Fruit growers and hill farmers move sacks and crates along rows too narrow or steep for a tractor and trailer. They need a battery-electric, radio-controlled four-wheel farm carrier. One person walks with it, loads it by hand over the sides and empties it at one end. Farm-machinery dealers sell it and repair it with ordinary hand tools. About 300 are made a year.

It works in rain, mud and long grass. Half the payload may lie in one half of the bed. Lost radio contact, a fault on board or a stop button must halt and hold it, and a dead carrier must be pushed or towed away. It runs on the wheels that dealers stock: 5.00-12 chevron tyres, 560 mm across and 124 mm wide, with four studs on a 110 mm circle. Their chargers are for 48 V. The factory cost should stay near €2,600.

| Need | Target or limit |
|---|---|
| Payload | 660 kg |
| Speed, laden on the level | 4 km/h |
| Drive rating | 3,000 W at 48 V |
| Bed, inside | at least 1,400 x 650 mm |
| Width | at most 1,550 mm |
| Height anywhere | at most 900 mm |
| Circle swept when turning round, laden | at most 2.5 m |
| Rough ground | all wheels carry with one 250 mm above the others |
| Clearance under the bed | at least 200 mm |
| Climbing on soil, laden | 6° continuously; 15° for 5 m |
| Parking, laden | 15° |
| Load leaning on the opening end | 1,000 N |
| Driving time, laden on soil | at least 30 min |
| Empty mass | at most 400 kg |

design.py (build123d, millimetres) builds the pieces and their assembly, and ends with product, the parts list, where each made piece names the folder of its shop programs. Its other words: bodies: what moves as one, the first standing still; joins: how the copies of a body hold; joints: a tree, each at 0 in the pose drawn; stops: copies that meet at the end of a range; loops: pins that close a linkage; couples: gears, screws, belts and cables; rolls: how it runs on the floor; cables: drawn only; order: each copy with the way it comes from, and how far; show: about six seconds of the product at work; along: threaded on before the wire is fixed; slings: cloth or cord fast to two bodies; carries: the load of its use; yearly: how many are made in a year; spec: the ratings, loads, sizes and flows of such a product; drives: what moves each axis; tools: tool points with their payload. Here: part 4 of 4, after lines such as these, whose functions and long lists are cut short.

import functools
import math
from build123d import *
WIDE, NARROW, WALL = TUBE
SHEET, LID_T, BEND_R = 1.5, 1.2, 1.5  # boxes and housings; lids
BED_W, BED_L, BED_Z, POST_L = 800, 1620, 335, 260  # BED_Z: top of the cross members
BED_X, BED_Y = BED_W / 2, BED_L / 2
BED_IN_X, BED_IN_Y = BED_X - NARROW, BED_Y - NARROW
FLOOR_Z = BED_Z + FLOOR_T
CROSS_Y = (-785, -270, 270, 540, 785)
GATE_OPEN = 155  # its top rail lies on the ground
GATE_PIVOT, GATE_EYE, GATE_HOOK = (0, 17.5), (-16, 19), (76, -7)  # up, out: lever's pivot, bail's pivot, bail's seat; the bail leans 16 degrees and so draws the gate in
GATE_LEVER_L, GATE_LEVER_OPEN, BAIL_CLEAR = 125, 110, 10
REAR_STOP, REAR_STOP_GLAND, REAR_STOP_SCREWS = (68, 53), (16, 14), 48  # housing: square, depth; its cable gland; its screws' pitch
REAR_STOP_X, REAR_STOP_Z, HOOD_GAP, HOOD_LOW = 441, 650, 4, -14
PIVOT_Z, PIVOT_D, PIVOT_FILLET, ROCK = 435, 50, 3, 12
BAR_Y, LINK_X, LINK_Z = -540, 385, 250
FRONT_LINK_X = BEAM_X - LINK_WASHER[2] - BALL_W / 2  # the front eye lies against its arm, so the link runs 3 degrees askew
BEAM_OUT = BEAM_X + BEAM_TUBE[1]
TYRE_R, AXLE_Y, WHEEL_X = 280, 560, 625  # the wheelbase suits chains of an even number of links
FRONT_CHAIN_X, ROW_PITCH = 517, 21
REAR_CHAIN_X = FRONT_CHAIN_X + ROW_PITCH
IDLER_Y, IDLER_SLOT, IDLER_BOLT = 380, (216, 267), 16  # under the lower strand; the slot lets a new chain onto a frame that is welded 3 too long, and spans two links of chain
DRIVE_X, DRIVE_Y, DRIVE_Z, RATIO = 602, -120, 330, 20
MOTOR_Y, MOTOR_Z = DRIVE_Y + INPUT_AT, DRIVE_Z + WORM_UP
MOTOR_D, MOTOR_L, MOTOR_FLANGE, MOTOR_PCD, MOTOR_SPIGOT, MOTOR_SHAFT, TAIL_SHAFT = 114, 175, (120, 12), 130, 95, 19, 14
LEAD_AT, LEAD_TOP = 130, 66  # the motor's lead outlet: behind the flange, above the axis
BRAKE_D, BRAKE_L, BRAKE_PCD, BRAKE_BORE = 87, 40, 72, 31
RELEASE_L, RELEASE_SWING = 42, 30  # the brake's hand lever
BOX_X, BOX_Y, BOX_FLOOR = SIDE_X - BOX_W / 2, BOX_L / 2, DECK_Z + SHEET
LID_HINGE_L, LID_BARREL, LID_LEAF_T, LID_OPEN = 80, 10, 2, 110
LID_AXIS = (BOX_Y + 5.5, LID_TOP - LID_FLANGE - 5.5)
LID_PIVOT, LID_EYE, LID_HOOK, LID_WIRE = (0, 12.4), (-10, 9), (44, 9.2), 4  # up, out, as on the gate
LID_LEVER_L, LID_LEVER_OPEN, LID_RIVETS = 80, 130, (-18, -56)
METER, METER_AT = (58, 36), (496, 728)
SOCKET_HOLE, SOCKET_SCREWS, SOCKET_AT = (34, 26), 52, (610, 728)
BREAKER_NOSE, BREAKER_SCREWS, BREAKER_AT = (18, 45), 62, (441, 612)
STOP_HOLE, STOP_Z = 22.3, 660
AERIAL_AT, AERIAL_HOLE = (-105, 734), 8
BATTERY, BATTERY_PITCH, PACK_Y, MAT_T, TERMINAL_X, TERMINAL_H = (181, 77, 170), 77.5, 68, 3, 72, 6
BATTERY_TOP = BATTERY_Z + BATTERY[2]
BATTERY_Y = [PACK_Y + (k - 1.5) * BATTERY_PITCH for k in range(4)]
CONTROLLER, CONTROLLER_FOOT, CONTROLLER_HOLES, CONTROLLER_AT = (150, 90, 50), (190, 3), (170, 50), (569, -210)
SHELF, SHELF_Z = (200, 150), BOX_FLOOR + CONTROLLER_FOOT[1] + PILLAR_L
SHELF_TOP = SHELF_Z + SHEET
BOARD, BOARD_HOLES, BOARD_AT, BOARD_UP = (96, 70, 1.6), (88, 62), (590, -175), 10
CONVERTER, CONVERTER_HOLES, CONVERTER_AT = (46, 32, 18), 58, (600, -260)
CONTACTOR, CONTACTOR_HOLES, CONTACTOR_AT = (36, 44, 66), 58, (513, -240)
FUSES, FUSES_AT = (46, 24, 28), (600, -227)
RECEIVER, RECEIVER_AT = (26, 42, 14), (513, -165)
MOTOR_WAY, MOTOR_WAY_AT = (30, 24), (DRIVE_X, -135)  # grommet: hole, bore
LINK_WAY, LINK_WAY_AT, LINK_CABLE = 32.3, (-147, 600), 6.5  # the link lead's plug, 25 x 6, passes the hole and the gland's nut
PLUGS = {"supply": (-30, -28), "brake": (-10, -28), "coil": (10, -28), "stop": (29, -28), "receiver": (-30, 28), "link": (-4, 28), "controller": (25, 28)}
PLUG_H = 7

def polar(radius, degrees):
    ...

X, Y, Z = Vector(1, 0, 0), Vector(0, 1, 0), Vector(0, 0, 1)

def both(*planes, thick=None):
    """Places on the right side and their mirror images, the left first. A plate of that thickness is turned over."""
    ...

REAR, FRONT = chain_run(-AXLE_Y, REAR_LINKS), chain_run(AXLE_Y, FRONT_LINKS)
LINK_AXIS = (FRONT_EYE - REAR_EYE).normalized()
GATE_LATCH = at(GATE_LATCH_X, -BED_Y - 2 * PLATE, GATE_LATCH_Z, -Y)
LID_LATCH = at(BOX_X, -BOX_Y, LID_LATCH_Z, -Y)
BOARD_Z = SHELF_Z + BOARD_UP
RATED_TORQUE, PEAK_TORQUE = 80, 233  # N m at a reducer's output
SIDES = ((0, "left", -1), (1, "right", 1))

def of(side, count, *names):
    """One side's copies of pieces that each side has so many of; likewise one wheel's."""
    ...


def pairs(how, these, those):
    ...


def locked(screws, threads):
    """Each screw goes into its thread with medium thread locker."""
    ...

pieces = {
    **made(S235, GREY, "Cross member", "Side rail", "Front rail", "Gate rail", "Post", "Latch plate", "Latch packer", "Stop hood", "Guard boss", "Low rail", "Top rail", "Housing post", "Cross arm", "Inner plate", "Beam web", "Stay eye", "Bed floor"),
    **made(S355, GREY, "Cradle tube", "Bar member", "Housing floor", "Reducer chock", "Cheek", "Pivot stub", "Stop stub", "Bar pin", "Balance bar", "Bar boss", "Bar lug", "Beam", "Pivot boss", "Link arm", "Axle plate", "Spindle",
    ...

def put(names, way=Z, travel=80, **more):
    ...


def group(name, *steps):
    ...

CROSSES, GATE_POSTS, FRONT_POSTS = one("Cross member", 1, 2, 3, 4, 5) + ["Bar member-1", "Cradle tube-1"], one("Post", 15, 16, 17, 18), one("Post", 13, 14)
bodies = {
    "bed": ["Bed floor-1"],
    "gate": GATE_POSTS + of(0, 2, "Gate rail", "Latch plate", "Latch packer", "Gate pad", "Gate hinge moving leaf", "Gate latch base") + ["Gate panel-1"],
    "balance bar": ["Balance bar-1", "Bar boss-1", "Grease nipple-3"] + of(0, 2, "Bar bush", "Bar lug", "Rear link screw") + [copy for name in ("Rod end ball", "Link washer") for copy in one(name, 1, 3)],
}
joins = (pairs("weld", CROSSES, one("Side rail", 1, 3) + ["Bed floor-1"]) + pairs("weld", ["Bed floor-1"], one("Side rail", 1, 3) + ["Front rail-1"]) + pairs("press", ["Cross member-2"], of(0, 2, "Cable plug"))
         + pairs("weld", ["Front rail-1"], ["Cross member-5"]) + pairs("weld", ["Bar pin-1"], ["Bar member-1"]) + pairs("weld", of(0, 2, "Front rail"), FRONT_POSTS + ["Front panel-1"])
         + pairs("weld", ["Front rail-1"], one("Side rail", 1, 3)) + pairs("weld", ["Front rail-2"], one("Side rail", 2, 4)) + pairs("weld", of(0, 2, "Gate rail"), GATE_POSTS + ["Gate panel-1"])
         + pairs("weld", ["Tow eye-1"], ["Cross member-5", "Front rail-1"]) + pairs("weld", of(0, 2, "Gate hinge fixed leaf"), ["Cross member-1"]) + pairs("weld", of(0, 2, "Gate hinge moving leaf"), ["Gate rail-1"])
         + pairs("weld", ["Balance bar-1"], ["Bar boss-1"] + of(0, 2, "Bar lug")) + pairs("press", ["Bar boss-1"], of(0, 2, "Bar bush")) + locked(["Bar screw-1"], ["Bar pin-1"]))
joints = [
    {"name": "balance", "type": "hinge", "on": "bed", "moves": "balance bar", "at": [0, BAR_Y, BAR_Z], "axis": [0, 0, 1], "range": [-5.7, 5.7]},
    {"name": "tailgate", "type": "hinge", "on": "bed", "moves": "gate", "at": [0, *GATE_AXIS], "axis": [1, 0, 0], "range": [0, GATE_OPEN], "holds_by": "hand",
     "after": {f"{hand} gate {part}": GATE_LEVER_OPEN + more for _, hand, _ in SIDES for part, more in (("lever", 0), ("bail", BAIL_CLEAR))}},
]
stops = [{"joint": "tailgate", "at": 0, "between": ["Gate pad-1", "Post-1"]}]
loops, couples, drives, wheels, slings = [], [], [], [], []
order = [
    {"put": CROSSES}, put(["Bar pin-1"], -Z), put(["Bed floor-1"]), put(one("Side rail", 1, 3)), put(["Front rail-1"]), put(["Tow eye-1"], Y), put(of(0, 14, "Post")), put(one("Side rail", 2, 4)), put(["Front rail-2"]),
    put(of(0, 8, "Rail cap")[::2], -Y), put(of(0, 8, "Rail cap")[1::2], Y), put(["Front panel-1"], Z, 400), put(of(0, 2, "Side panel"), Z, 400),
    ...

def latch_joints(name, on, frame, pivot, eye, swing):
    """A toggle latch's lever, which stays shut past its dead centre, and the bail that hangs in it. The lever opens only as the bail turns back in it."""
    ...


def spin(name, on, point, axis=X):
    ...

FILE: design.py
# ---- The two side modules
for k, hand, s in SIDES:
    out, rocker = X * s, f"{hand} rocker"
    each, two, three, four, six = (functools.partial(of, k, count) for count in (1, 2, 3, 4, 6))
    shell, rear_end = [f"{hand.title()} box shell-1"], [f"{hand.title()} box rear-1"]
    radio, aerial_way = ["Receiver-1"] * k, [("Blind grommet-1", "Aerial grommet-1")[k]]
    bodies[rocker] = (
        each("Beam", "Pivot boss", "Grease nipple", "Link arm", "Front link screw", "Inner plate", "Housing floor", "Housing pan", "Low rail", "Top rail", "Housing cover", "Left hand guard", "Right hand guard", "Reducer case", "Motor stator", "Brake body",
             "Hatch wall", "Housing wall", "Hatch plug", "Wall plug", "Long idler stub", "Short idler stub", "Rear idler bolt", "Front idler bolt", "Rear chain", "Front chain", "Box wall", "Box front", "Lid hinge fixed leaf", "Lid latch base",
             "Battery meter", "Charging socket", "Breaker", "Stop button body", "Stop button head", "Stop button nut", "Stop button contacts", "Motor grommet", "Link gland", "Gland nut", "Lid stay", "Battery tray", "Battery mat", "Battery pad",
             "Battery clamp", "Motor controller", "Shelf", "Control board", "Converter", "Fuse block", "Contactor", "Left hand brace", "Right hand brace")
        + two("Pivot bush", "Beam web", "Guard back", "Chain duct", "Axle plate", "Spindle", "Reducer chock", "Housing post", "Cross arm", "Idler race", "Idler washer", "Idler circlip", "Hub sleeve", "Grass guard", "Castle nut", "Split pin", "Latch screw",
              "Latch nut", "Hinge screw", "Hinge nut", "Socket screw", "Socket nut", "Breaker screw", "Clamp rod", "Clamp nut", "Jack lug", "Jack screw", "Jack nut", "Axle gusset")
        + four("Rivet nut", "Cover screw", "Reducer screw", "Motor screw", "Vent", "Wheel bearing inner ring", "Box washer", "Box screw", "Box nut", "Battery", "Pillar", "Shelf screw", "Board standoff",
               "Board screw")
        + three("Brake screw") + six("Floor nut", "Shelf nut", "Unit screw", "Guard boss", "Guard pillar", "Guard screw") + two("Rod end ball", "Link washer")[1::2] + two("Stay eye")[:1] + shell + rear_end + radio + aerial_way)
    bodies[f"{hand} link"] = each("Link rod") + two("Rod end", "Jam nut")
    bodies[f"{hand} motor"] = each("Motor rotor", "Reducer worm", "Brake disc")
    bodies[f"{hand} output"] = each("Reducer wheel", "Output shaft", "Drive sprocket", "Set screw", "Key", "Sprocket key")
    bodies[f"{hand} brake release"] = each("Brake lever")
    bodies[f"{hand} lid"] = each("Lid", "Lid gasket", "Lid hinge moving leaf", "Lid catch") + two("Stay eye")[1:]
    for name in ("gate lever", "gate bail", "lid lever", "lid bail"):
        bodies[f"{hand} {name}"] = each(name.capitalize().replace(" ", " latch "))
    posts, ends = six("Post"), each("Housing wall", "Hatch wall")
    joins += pairs("weld", two("Side rail")[:1], four("Rail cap")[:2]) + pairs("weld", two("Side rail")[1:], four("Rail cap")[2:] + each("Stop hood"))
    joins += (pairs("weld", two("Side rail"), posts) + pairs("weld", each("Side panel"), two("Side rail") + posts + ["Bed floor-1"]) + pairs("weld", each("Cheek"), ["Cradle tube-1"] + two("Side rail")[:1] + posts[2:4] + each("Pivot stub") + two("Stop stub"))
              + pairs("weld", each("Latch packer"), [GATE_POSTS[-k]]) + pairs("weld", each("Latch plate"), each("Latch packer", "Gate latch base")) + pairs("glue", each("Latch plate"), each("Gate pad"))
              + pairs("weld", each("Gate latch hook"), posts[:1])
              + pairs("weld", each("Beam"), each("Pivot boss", "Link arm", "Inner plate") + ends + two("Beam web", "Axle plate", "Cross arm", "Axle gusset"))
              + pairs("crimp", each("Beam"), four("Box nut")[::2]) + pairs("crimp", each("Top rail"), four("Box nut")[1::2]) + pairs("snap", each("Box front"), four("Vent"))
              + pairs("weld", each("Housing floor"), each("Inner plate", "Low rail", "Housing wall") + two("Reducer chock")) + pairs("weld", each("Housing pan"), each("Inner plate", "Low rail", "Housing floor", "Hatch wall"))
              + pairs("weld", each("Low rail", "Top rail"), two("Housing post"))
              + pairs("weld", each("Top rail"), two("Cross arm")) + pairs("press", each("Pivot boss"), two("Pivot bush"))
              + pairs("weld", shell, rear_end + each("Box wall", "Box front", "Battery tray")) + pairs("weld", each("Box wall"), rear_end + each("Box front") + two("Stay eye")[:1]) + pairs("tie", two("Stay eye"), each("Lid stay"))
              + pairs("press", each("Box front"), two("Hinge nut")) + pairs("weld", each("Lid"), each("Lid hinge moving leaf", "Lid catch") + two("Stay eye")[1:])
              + pairs("glue", each("Lid"), each("Lid gasket")) + pairs("glue", each("Battery tray"), each("Battery mat", "Battery pad")) + pairs("press", shell, six("Floor nut")) + pairs("press", rear_end, two("Latch nut"))
              + pairs("press", each("Shelf"), four("Board standoff") + six("Shelf nut"))
              + pairs("snap", rear_end, each("Battery meter")) + pairs("glue", each("Shelf"), radio))
    joins += (locked(each("Pivot screw", "Set screw", "Rear link screw", "Front link screw") + two("Buffer screw", "Clamp rod") + four("Cover screw", "Box screw") + six("Guard pillar", "Guard screw"),
                     each("Pivot stub", "Drive sprocket", "Bar lug", "Link arm") + two("Buffer") + six("Floor nut")[:2] + four("Rivet nut", "Box nut") + six("Guard boss", "Guard pillar"))
              + locked(four("Reducer screw", "Motor screw"), each("Reducer case") * 8) + locked(three("Brake screw"), each("Motor stator") * 3))
    joints += [
        {"name": rocker, "type": "hinge", "on": "bed", "moves": rocker, "at": [s * BEAM_OUT, 0, PIVOT_Z], "axis": [1, 0, 0], "range": [-ROCK, ROCK], "holds_by": "load"},
        # A rod end turns freely about its screw and tilts 13 degrees, of which the bar and the skew ask 9; given without a range
        {"name": f"{hand} link", "type": "ball", "on": rocker, "moves": f"{hand} link", "at": [s * FRONT_LINK_X, 0, LINK_Z], "axis": [s * LINK_AXIS.X, LINK_AXIS.Y, 0]},
        spin(f"{hand} output", rocker, (s * DRIVE_X, DRIVE_Y, DRIVE_Z), -X), spin(f"{hand} motor", rocker, (s * DRIVE_X, MOTOR_Y, MOTOR_Z), Y),
        # With both brakes released the 20:1 worms run backwards, and a dead carrier is pushed or towed.
        {**spin(f"{hand} brake release", rocker, (s * DRIVE_X, MOTOR_Y + MOTOR_L + BRAKE_L, MOTOR_Z), Y), "range": [0, RELEASE_SWING], "holds_by": each("Brake lever", "Brake body")},
        {"name": f"{hand} lid", "type": "hinge", "on": rocker, "moves": f"{hand} lid", "at": [s * BOX_X, *LID_AXIS], "axis": [-1, 0, 0], "range": [0, LID_OPEN], "holds_by": "hand",
         "after": {f"{hand} lid lever": LID_LEVER_OPEN, f"{hand} lid bail": LID_LEVER_OPEN + BAIL_CLEAR}},
        *latch_joints(f"{hand} gate", "gate", both(GATE_LATCH)[k], GATE_PIVOT, GATE_EYE, GATE_LEVER_OPEN), *latch_joints(f"{hand} lid", rocker, both(LID_LATCH)[k], LID_PIVOT, LID_EYE, LID_LEVER_OPEN),
    ]
    stops += [{"joint": rocker, "at": angle, "between": each("Beam") + [buffer]} for angle, buffer in zip((ROCK, -ROCK), two("Buffer"))]
    slings += [[*each("Lid stay"), rocker, f"{hand} lid"]]
    loops += [{"between": [f"{hand} link", "balance bar"], "type": "ball", "at": [s * LINK_X, BAR_Y, LINK_Z], "axis": [1, 0, 0]}]
    couples += [{"follows": f"{hand} motor", "drive": f"{hand} output", "ratio": RATIO * s, "between": each("Reducer worm", "Reducer wheel"), "unit": True}]
    # 4.8 N m x 20 x 84 % at the reducer's output and 150 rpm; below 1400 motor rpm, for 10 s, 14.4 N m x 20 x 81 %. Through 12 : 48 a side's wheels get 312 and 910 N m at 37.5 rpm, 4 km/h.
    # Laden, a turn on the spot asks 1030 N m x the tyres' grip: 620 on soil, 720 on concrete. The brake gives 480 N m before the worm's friction, and 20 degrees ask 472.
    drives += [{"joint": f"{hand} output", "by": each("Motor stator", "Motor rotor"), "rated": RATED_TORQUE, "peak": PEAK_TORQUE, "speed": 900, "brake": True}]
    wheel_steps, tyre_steps = [], []
    for e, end, y, chain_x, (idler_z, _, turn, _) in ((0, "rear", -1, REAR_CHAIN_X, REAR), (1, "front", 1, FRONT_CHAIN_X, FRONT)):
        wheel, idler, loop = f"{hand} {end} wheel", f"{hand} {end} idler", each(f"{end.title()} chain")
        own, rings, stands, studs = (functools.partial(of, 2 * k + e, count) for count in (1, 2, 3, 4))
        spacer_ring, screws, brace = each("Sprocket ring") * e, six(f"{end.title()} sprocket screw"), each("Left hand brace" if s * y > 0 else "Right hand brace")
        bodies[wheel] = own("Hub", "Hub seal", "Wheel sprocket", "Rim", "Tyre") + rings("Wheel bearing outer ring") + studs("Wheel stud", "Wheel nut") + spacer_ring + screws
        bodies[idler] = own("Idler")
        joins += (pairs("weld", own("Axle plate"), own("Spindle", "Jack lug", "Axle gusset") + brace + stands("Guard boss")) + pairs("weld", each("Beam"), brace)
                  + pairs("weld", own("Chain duct"), own("Guard back") + [ends[e]]) + pairs("press", own("Hub"), own("Hub seal") + rings("Wheel bearing outer ring") + studs("Wheel stud"))
                  + pairs("crimp", own("Housing post"), rings("Rivet nut")) + locked(screws, own("Hub") * 6))
        joints += [spin(wheel, rocker, (s * WHEEL_X, y * AXLE_Y, TYRE_R), -X), spin(idler, rocker, (s * chain_x, y * IDLER_Y, idler_z), -X)]
        couples += [{"follows": body, "drive": f"{hand} output", "between": own(name) + each("Drive sprocket"), "belt": loop[0], "crossed": body == idler} for body, name in ((wheel, "Wheel sprocket"), (idler, "Idler"))]
        wheels += [[wheel, *own("Tyre")]]
        bearings = list(zip(rings("Wheel bearing inner ring"), rings("Wheel bearing outer ring")))
        wheel_steps += [
            group(f"{hand} {end} hub", {"put": own("Hub")}, *[{"put": [stud], "path": [list(-out * 46), [0, *tuple(polar(60, turn + 90 * n))[:2]]]} for n, stud in enumerate(studs("Wheel stud"))],
                  put(list(bearings[0]), -out), put(own("Hub seal"), -out), put(own("Hub sleeve"), out, 130), put(list(bearings[1]), out),
                  *[put(spacer_ring, -out)] * e, put(own("Wheel sprocket"), -out), put(screws, -out)),
            put([f"@{hand} {end} hub"], out, 210), put(own("Grass guard"), out), put(own("Castle nut"), out), put(own("Split pin"), (Y + Z).normalized(), 110),
            group(idler, {"put": each(("Long idler stub", "Short idler stub")[e])}, put(own("Idler", "Idler race"), out), put(own("Idler circlip"), out)),
            put([f"@{idler}"], out, 100), put(own("Idler washer"), -out, 30), put(each(f"{end.title()} idler bolt"), -out, 40), {"put": loop, "in_place": "threaded"},
            group(f"{idler} jack", {"put": own("Jack screw")}, put(own("Jack nut"))), put([f"@{idler} jack"], -Z), put(stands("Guard pillar"), out),
            put(each("Left hand guard" if s * y < 0 else "Right hand guard"), out, 220), put(stands("Guard screw"), out)]
        tyre_steps += [put(own("Rim", "Tyre"), out, 160), put(studs("Wheel nut"), out)]
    eyes, along = list(zip(two("Rod end"), two("Rod end ball"))), Vector(s * LINK_AXIS.X, LINK_AXIS.Y)
    order += [
        # The link is screwed to the bar before the rocker hides that screw. Each ball is clamped on a hardened washer with 55 kN, 150 N m at the key.
        group(f"{hand} link", {"put": each("Link rod")}, put(two("Jam nut")[:1], -along), put(two("Jam nut")[1:], along), put(list(eyes[0]), -along), put(list(eyes[1]), along),
              put(each("Rear link screw"), out), put(two("Link washer")[:1], -out)),
        put([f"@{hand} link"], out),
        group(rocker, {"put": each("Beam")}, put(two("Beam web")[:1], -Y), put(two("Beam web")[1:], Y), put(each("Pivot boss"), out, 120), put(each("Link arm"), -Z), put(two("Axle plate"), out), put(two("Spindle"), out),
              put(two("Axle gusset") + each("Left hand brace", "Right hand brace"), -out), put(two("Jack lug"), -Z), put(six("Guard boss"), out), put(each("Inner plate"), out), put(each("Housing floor"), out), put(two("Reducer chock")), put(each("Housing pan"), out),
              put(ends, Z, 300), put(two("Guard back"), out, 200), put(two("Chain duct"), out), put(each("Low rail"), out), put(two("Housing post")), put(each("Top rail")), put(two("Cross arm")),
              put(two("Pivot bush")[:1], -out), put(two("Pivot bush")[1:], out), put(each("Grease nipple"), -Z), put(four("Rivet nut")[:2], -Y, 20), put(four("Rivet nut")[2:], Y, 20), put(four("Box nut"))),
        put([f"@{rocker}"], out, 140), put(each("Pivot washer"), out), put(each("Pivot screw"), out), put(two("Link washer")[1:], -Z), put(each("Front link screw"), -out),
        group(f"{hand} shaft", {"put": each("Output shaft")}, put(each("Key", "Sprocket key"))),
        group(f"{hand} drive", {"put": each("Reducer case", "Reducer wheel", "Reducer worm")}, put([f"@{hand} shaft"], out, 200), put(each("Drive sprocket"), -out), put(each("Set screw")),
              put(each("Motor stator", "Motor rotor"), Y), put(four("Motor screw"), Y, 220), put(each("Brake body", "Brake disc", "Brake lever"), Y), put(three("Brake screw"), Y)),
        put([f"@{hand} drive"], Z, 280), put(four("Reducer screw"), -Z), put(each("Hatch plug"), Y, 20),
        *wheel_steps, put(each("Housing cover"), out), put(four("Cover screw")[:2], -Y, 30), put(four("Cover screw")[2:], Y, 30),
        group(f"{hand} shelf", {"put": each("Shelf")}, put(four("Board standoff") + six("Shelf nut"), -Z), put(each("Control board", "Converter", "Fuse block", "Contactor") + radio), put(four("Board screw") + six("Unit screw"))),
        group(f"{hand} box", {"put": shell}, put(six("Floor nut"), -Z), put(each("Box wall"), -out), put(two("Stay eye")[:1]), put(rear_end, -Y), put(two("Latch nut"), Y), put(each("Box front"), Y), put(two("Hinge nut"), -Y), put(each("Battery tray"), Z, 300),
              put(each("Motor grommet")), put(aerial_way, -out, 12), put(each("Wall plug"), out, 12), put(each("Link gland"), -out), put(each("Gland nut"), out, 30), put(four("Vent"), Y), put(each("Battery meter", "Charging socket"), -Y), put(two("Socket screw"), -Y), put(two("Socket nut"), Y),
              put(each("Breaker"), Y), put(two("Breaker screw"), -Y), put(each("Stop button body", "Stop button head"), Y), put(each("Stop button nut"), -Y), put(each("Stop button contacts"), -Y)),
        put([f"@{hand} box"]), put(four("Box washer")), put(four("Box screw")),
        put(each("Motor controller"), Z, 300), put(four("Pillar"), Z, 300), put([f"@{hand} shelf"], Z, 300), put(four("Shelf screw")), put(each("Battery mat"), Z, 300), put(each("Battery pad"), Z, 300), put(two("Clamp rod"), Z, 300),
        put(four("Battery"), Z, 300), put(each("Battery clamp")), put(two("Clamp nut")),
        group(f"{hand} lid", {"put": each("Lid")}, put(each("Lid catch"), -Y), put(two("Stay eye")[1:], -Z), put(each("Lid hinge fixed leaf", "Lid hinge moving leaf"), Y), put(each("Lid gasket"), -Z)),
        put([f"@{hand} lid"]), put(two("Hinge screw"), Y), {"put": each("Lid stay"), "in_place": "tied"},
        {"put": each("Lid latch base", "Lid latch lever", "Lid latch bail"), "path": [[0, 0, 8], [0, -80, 0]]}, put(two("Latch screw"), -Y), *tyre_steps,
    ]


def lead(d, colour, body, *points):
    """A cable through the points, its corners rounded to 3.5 diameters. A point may name another body."""
    bodies_at = [p[3] if len(p) > 3 else body for p in points]
    spots = [Vector(*p[:3]) for p in points]
    ways = [(b - a).normalized() for a, b in zip(spots, spots[1:])]
    through = [(bodies_at[0], spots[0], ways[0])]
    for on, corner, a, b in zip(bodies_at[1:], spots[1:], ways, ways[1:]):
        back = 3.5 * d * math.tan(math.radians(a.get_angle(b)) / 2)
        through += [(on, corner - a * back, a), (on, corner + b * back, b)]
    through.append((bodies_at[-1], spots[-1], ways[-1]))
    return {"d": d, "finish": f"{colour} plastic", "through": [[on, list(spot), list(way)] for on, spot, way in through]}


def plug(side, name, z=BOARD_Z + BOARD[2] + PLUG_H):
    return side * BOARD_AT[0] + PLUGS[name][0], BOARD_AT[1] + PLUGS[name][1], z


def harness(s, on):
    """One box's wiring"""
    inner, outer, post = s * (BOX_X - TERMINAL_X), s * (BOX_X + TERMINAL_X), BATTERY_TOP + TERMINAL_H
    breaker_x, breaker_y, line, load = s * BREAKER_AT[0], SHEET + 48 - BOX_Y, BREAKER_AT[1] + 25, BREAKER_AT[1] - 25
    relay_x, relay_y, stud = s * CONTACTOR_AT[0], CONTACTOR_AT[1], SHELF_TOP + CONTACTOR[2] + 12
    face, terminal, lane = CONTROLLER_AT[1] + CONTROLLER[1] / 2, BOX_FLOOR + 24, CONTROLLER_AT[1] + SHELF[1] / 2 + 20
    drop_x, drop_y, outlet_y, outlet_z = s * MOTOR_WAY_AT[0], MOTOR_WAY_AT[1], MOTOR_Y + LEAD_AT, MOTOR_Z + LEAD_TOP
    step_x, step_y, step_z = s * CONVERTER_AT[0], CONVERTER_AT[1], SHELF_TOP + CONVERTER[2]
    socket_x, socket_y, socket_z, brake_y = s * SOCKET_AT[0], 26 - BOX_Y, SOCKET_AT[1], MOTOR_Y + MOTOR_L + BRAKE_L - 16
    fuse_x, fuse_y, fuse_z = s * FUSES_AT[0], FUSES_AT[1], SHELF_TOP + FUSES[2]
    low, high = BOARD_Z + 30, post + 25

    def across_top(x, a, b):
        return (x, BATTERY_Y[a], post), (x, BATTERY_Y[a], high), (x, BATTERY_Y[b], high), (x, BATTERY_Y[b], post)

    def from_plug(name, up):
        return plug(s, name), plug(s, name, low + up)
    routes = [
        (6, "black", *across_top(outer, 0, 1)), (6, "black", *across_top(inner, 1, 2)), (6, "black", *across_top(outer, 2, 3)),
        (6, "red", (inner, BATTERY_Y[0], post), (inner, BATTERY_Y[0], high), (breaker_x, breaker_y + 30, high), (breaker_x, breaker_y + 30, line), (breaker_x, breaker_y, line)),
        (6, "red", (breaker_x, breaker_y, load), (breaker_x, relay_y - 12, load), (breaker_x, relay_y - 12, stud + 25), (relay_x, relay_y - 12, stud + 25), (relay_x, relay_y - 12, stud)),
        (6, "red", (relay_x, relay_y + 12, stud), (relay_x, relay_y + 12, stud + 25), (relay_x, lane, stud + 25), (relay_x, lane, terminal), (relay_x, face, terminal)),
        (6, "black", (inner, BATTERY_Y[3], post), (inner, BATTERY_Y[3], high + 15), (relay_x + s * 14, lane, high + 15), (relay_x + s * 14, lane, terminal), (relay_x + s * 14, face, terminal)),
        *[(6, colour, (x, face, terminal), (x, drop_y - 5, terminal), (x, drop_y - 5, outlet_z + 23), (x, outlet_y, outlet_z + 23), (x, outlet_y, outlet_z))
          for colour, x in (("yellow", drop_x - 6), ("green", drop_x), ("blue", drop_x + 6))],
        (4, "grey", (drop_x - s * 4, face, terminal + 14), (drop_x - s * 4, drop_y + 4, terminal + 14), (drop_x - s * 4, drop_y + 4, outlet_z + 35), (drop_x - s * 15, outlet_y, outlet_z + 35), (drop_x - s * 15, outlet_y, outlet_z)),
        (4, "black", *from_plug("brake", 6), (drop_x + s * 4, drop_y + 6, low + 6), (drop_x + s * 4, drop_y + 6, outlet_z + 35), (drop_x, brake_y, outlet_z + 35), (drop_x, brake_y, MOTOR_Z + BRAKE_D / 2)),
        (4.5, "red", (relay_x + s * 3, relay_y - 12, stud - 4), (relay_x + s * 35, relay_y - 12, stud - 4), (fuse_x - s * 16, fuse_y, stud - 4), (fuse_x - s * 16, fuse_y, fuse_z)),
        (2.5, "red", (fuse_x - s * 6, fuse_y, fuse_z), (fuse_x - s * 6, fuse_y, low + 5), (step_x - s * 6, step_y - 8, low + 5), (step_x - s * 6, step_y - 8, step_z)),
        (2.5, "black", (relay_x + s * 22, face, terminal), (relay_x + s * 22, lane - 10, terminal), (relay_x + s * 22, lane - 10, low + 45), (step_x - s * 15, step_y + 8, low + 45), (step_x - s * 15, step_y + 8, step_z)),
        (4, "black", *from_plug("supply", 14), (step_x + s * 15, step_y + 8, low + 14), (step_x + s * 15, step_y + 8, step_z)),
        (4, "black", *from_plug("coil", 0), (relay_x + s * 40, relay_y, low), (relay_x + s * CONTACTOR[0] / 2, relay_y, low)),
        (4, "grey", *from_plug("controller", 0), (drop_x + s * 30, lane, low), (drop_x + s * 30, lane, terminal), (drop_x + s * 30, face, terminal)),
        (4, "yellow", *from_plug("stop", STOP_Z - low), (outer + s * 35, lane, STOP_Z), (outer + s * 35, BOX_Y - 80, STOP_Z), (s * BOX_X, BOX_Y - 80, STOP_Z), (s * BOX_X, BOX_Y - 47, STOP_Z)),
        (4, "black", (step_x, step_y - 8, step_z), (step_x, step_y - 8, stud + 40), (s * METER_AT[0], 60 - BOX_Y, METER_AT[1]), (s * METER_AT[0], 22 - BOX_Y, METER_AT[1])),
        (4.5, "red", (breaker_x, breaker_y, line + 9), (breaker_x, breaker_y + 18, line + 9), (relay_x, breaker_y + 18, stud + 50), (fuse_x + s * 6, fuse_y, stud + 50), (fuse_x + s * 6, fuse_y, fuse_z)),
        (3, "red", (fuse_x + s * 16, fuse_y, fuse_z), (fuse_x + s * 16, fuse_y, socket_z - 12), (socket_x - s * 6, socket_y + 30, socket_z), (socket_x - s * 6, socket_y, socket_z)),
        (3, "black", (inner + s * 7, BATTERY_Y[3], post - 3), (inner + s * 30, BATTERY_Y[3], post - 3), (inner + s * 30, BATTERY_Y[3] - 20, socket_z), (socket_x + s * 6, socket_y + 80, socket_z), (socket_x + s * 6, socket_y, socket_z)),
    ]
    return [lead(d, colour, on, *points) for d, colour, *points in routes]


def link_half(s, on):
    """From a board out through its gland, in a slack loop beside the bed and through a plug into a cross member."""
    y, z = LINK_WAY_AT
    gap_x, bay_x = s * (BED_X + 20), s * (BED_IN_X + 8)
    return [(*plug(s, "link"), on), (*plug(s, "link", z + 35), on), (s * (BOX_X - 55), y, z + 35, on), (s * (BOX_X - 95), y, z, on), (bay_x, y, z, on), (bay_x, y - 110, z - 20, on),
            (bay_x, CROSS_Y[1] - 90, PIVOT_Z + 60, "bed"), (gap_x, CROSS_Y[1], PIVOT_Z - 30, "bed"), (gap_x, CROSS_Y[1], BED_Z - NARROW / 2, "bed")]


def stop_tail(s):
    """From the link cable, above its cross member, along the bed's lower rail and up the corner post to a rear stop button."""
    side_x, rail_z, y = s * (BED_X + 4), BED_Z + WIDE - 13, REAR_STOP[1] / 2 - BED_Y
    x, inlet = s * REAR_STOP_X, REAR_STOP_Z - REAR_STOP[0] / 2 - REAR_STOP_GLAND[1]
    return lead(5, "yellow", "bed", (s * (BED_X + 20), CROSS_Y[1] - LINK_CABLE / 2 - 1.5, rail_z), (side_x, CROSS_Y[1] - 50, rail_z), (side_x, y, rail_z), (side_x, y, inlet - 60), (x, y, inlet - 25), (x, y, inlet))


# Each box has its own rails:
#   48 V, 37 A rated and 60 A peak: four blocks in series, 10 mm2 to the 63 A breaker, the 100 A contactor and the motor controller.
#     Two 6 mm2 taps feed the fuse block: 10 A ahead of the breaker for the charging socket, 5 A behind it for converter and meter.
#   24 V, 1.2 A: the converter; a three-core lead to the board's supply plug, and a 2 A fuse on the board. The third core brings the pack's voltage from the converter's input.
#   5 V, 0.04 A: the board's regulator, for its processor and, in the right box, the receiver.
# Motor: three 10 mm2 phases (40 A rated, 120 A for 10 s) and a six-core lead for Hall sensors and thermistor, through the floor's grommet; the controller cuts its current back as the winding passes 110 C.
#   Through the board's controller plug it takes speed, direction and enable, and gives back ready and tacho.
# Brake (0.83 A) and contactor coil (0.33 A): low-side MOSFETs on the board, a two-core lead each. Both are fed through the stop button of their own box,
#   whose second contact lies in series with the other box's through the link cable, whose cores 4 and 7, 5 and 6, and 8 and 9 are crossed: either button drops both contactors and applies both brakes.
#   On each side a four-core tail of the link cable takes cores 4 and 7 through the rear stop button's two contacts, so that it opens both circuits too. The tails' clips aren't drawn.
#   A gate on the board lets the brake lift only while its controller is ready and the other board reports the same on core 9. A cut-off, a flat pack, a blown fuse or a cut link
#   on one side thus stops and brakes both, and so does either breaker on the rear walls. The hand release's switch opens the brake's circuit; the board sees that and won't drive.
# The motor's and the link's leads unplug in the box, and the link's gland leaves with its lead; the box then lifts off its four screws. Lugs, terminal screws and these plugs aren't drawn
# Receiver: a five-core lead to the right board, with throttle, steering and the transmitter's stop switch; the link cable passes the first two on to the left board, whose receiver plug stays empty.
RECEIVER_TOP = SHELF_TOP + RECEIVER[2]
cables = [*harness(-1, "left rocker"), *harness(1, "right rocker"), stop_tail(-1), stop_tail(1), lead(LINK_CABLE, "black", "bed", *link_half(-1, "left rocker"), *link_half(1, "right rocker")[::-1]),
          lead(3, "grey", "right rocker", plug(1, "receiver"), plug(1, "receiver", BOARD_Z + 24), (RECEIVER_AT[0], RECEIVER_AT[1] - 10, BOARD_Z + 24), (RECEIVER_AT[0], RECEIVER_AT[1] - 10, RECEIVER_TOP)),
          lead(3, "black", "right rocker", (RECEIVER_AT[0] - RECEIVER[0] / 2, RECEIVER_AT[1] + 10, RECEIVER_TOP - 5), (BOX_X - 100, RECEIVER_AT[1] + 10, RECEIVER_TOP - 5), (BOX_X - 100, *AERIAL_AT), (BED_X + 9, *AERIAL_AT), (BED_X + 9, AERIAL_AT[0] + 35, AERIAL_AT[1]))]


def latches(share):
    """All four latches opened by that share; each bail turns back so that its end slides off the hook, and at last swings clear."""
    angles = {}
    for name, pivot, eye, hook, swing in (("gate", GATE_PIVOT, GATE_EYE, GATE_HOOK, GATE_LEVER_OPEN), ("lid", LID_PIVOT, LID_EYE, LID_HOOK, LID_LEVER_OPEN)):
        lever = round(share * swing)
        lifted = pivot[1] + (Vector(*eye) - Vector(*pivot)).rotate(Axis.Z, -lever).Y
        shut, now = (math.degrees(math.asin((out - hook[1]) / math.dist(eye, hook))) for out in (eye[1], lifted))
        for _, hand, _ in SIDES:
            angles |= {f"{hand} {name} lever": lever, f"{hand} {name} bail": swing + BAIL_CLEAR if share == 1 else round(lever + shut - now, 1)}
    return angles


product = {
    "name": "Four-wheel radio-controlled farm carrier", "yearly": 300, "pieces": pieces, "bodies": bodies, "joins": joins, "joints": joints, "stops": stops, "slings": slings, "loops": loops, "couples": couples, "drives": drives,
    "rolls": {"along": [0, 1, 0], "wheels": wheels, "driven_by": "left rear wheel"}, "cables": cables, "order": order,
    "tools": [{"on": "Bed floor-1", "at": [0, 0, FLOOR_Z], "payload_kg": 660}],
    "carries": [{"on": ["Bed floor-1"], "newtons": 6500}],
    "show": [{"move": {"left output": 1080, "right output": 1080}, "seconds": 1.8}, {"move": {"left output": 0, "right output": 0}, "seconds": 1.8},
             *[{"move": latches(share), "seconds": 0.15} for share in (0.25, 0.5, 0.8)], {"move": latches(1), "seconds": 0.3},
             {"move": {"tailgate": GATE_OPEN}, "seconds": 1}, {"move": {"left lid": LID_OPEN, "right lid": LID_OPEN}, "seconds": 1}],
    "spec": {"grams": 300000, "size": [1390, 1690, 775], "volts": 48, "watts": 3000,
             "loads": [{"on": "Gate panel-1", "newtons": 1000, "way": [0, -1, 0]}, {"joint": "left output", "newton_metres": PEAK_TORQUE}]},
}
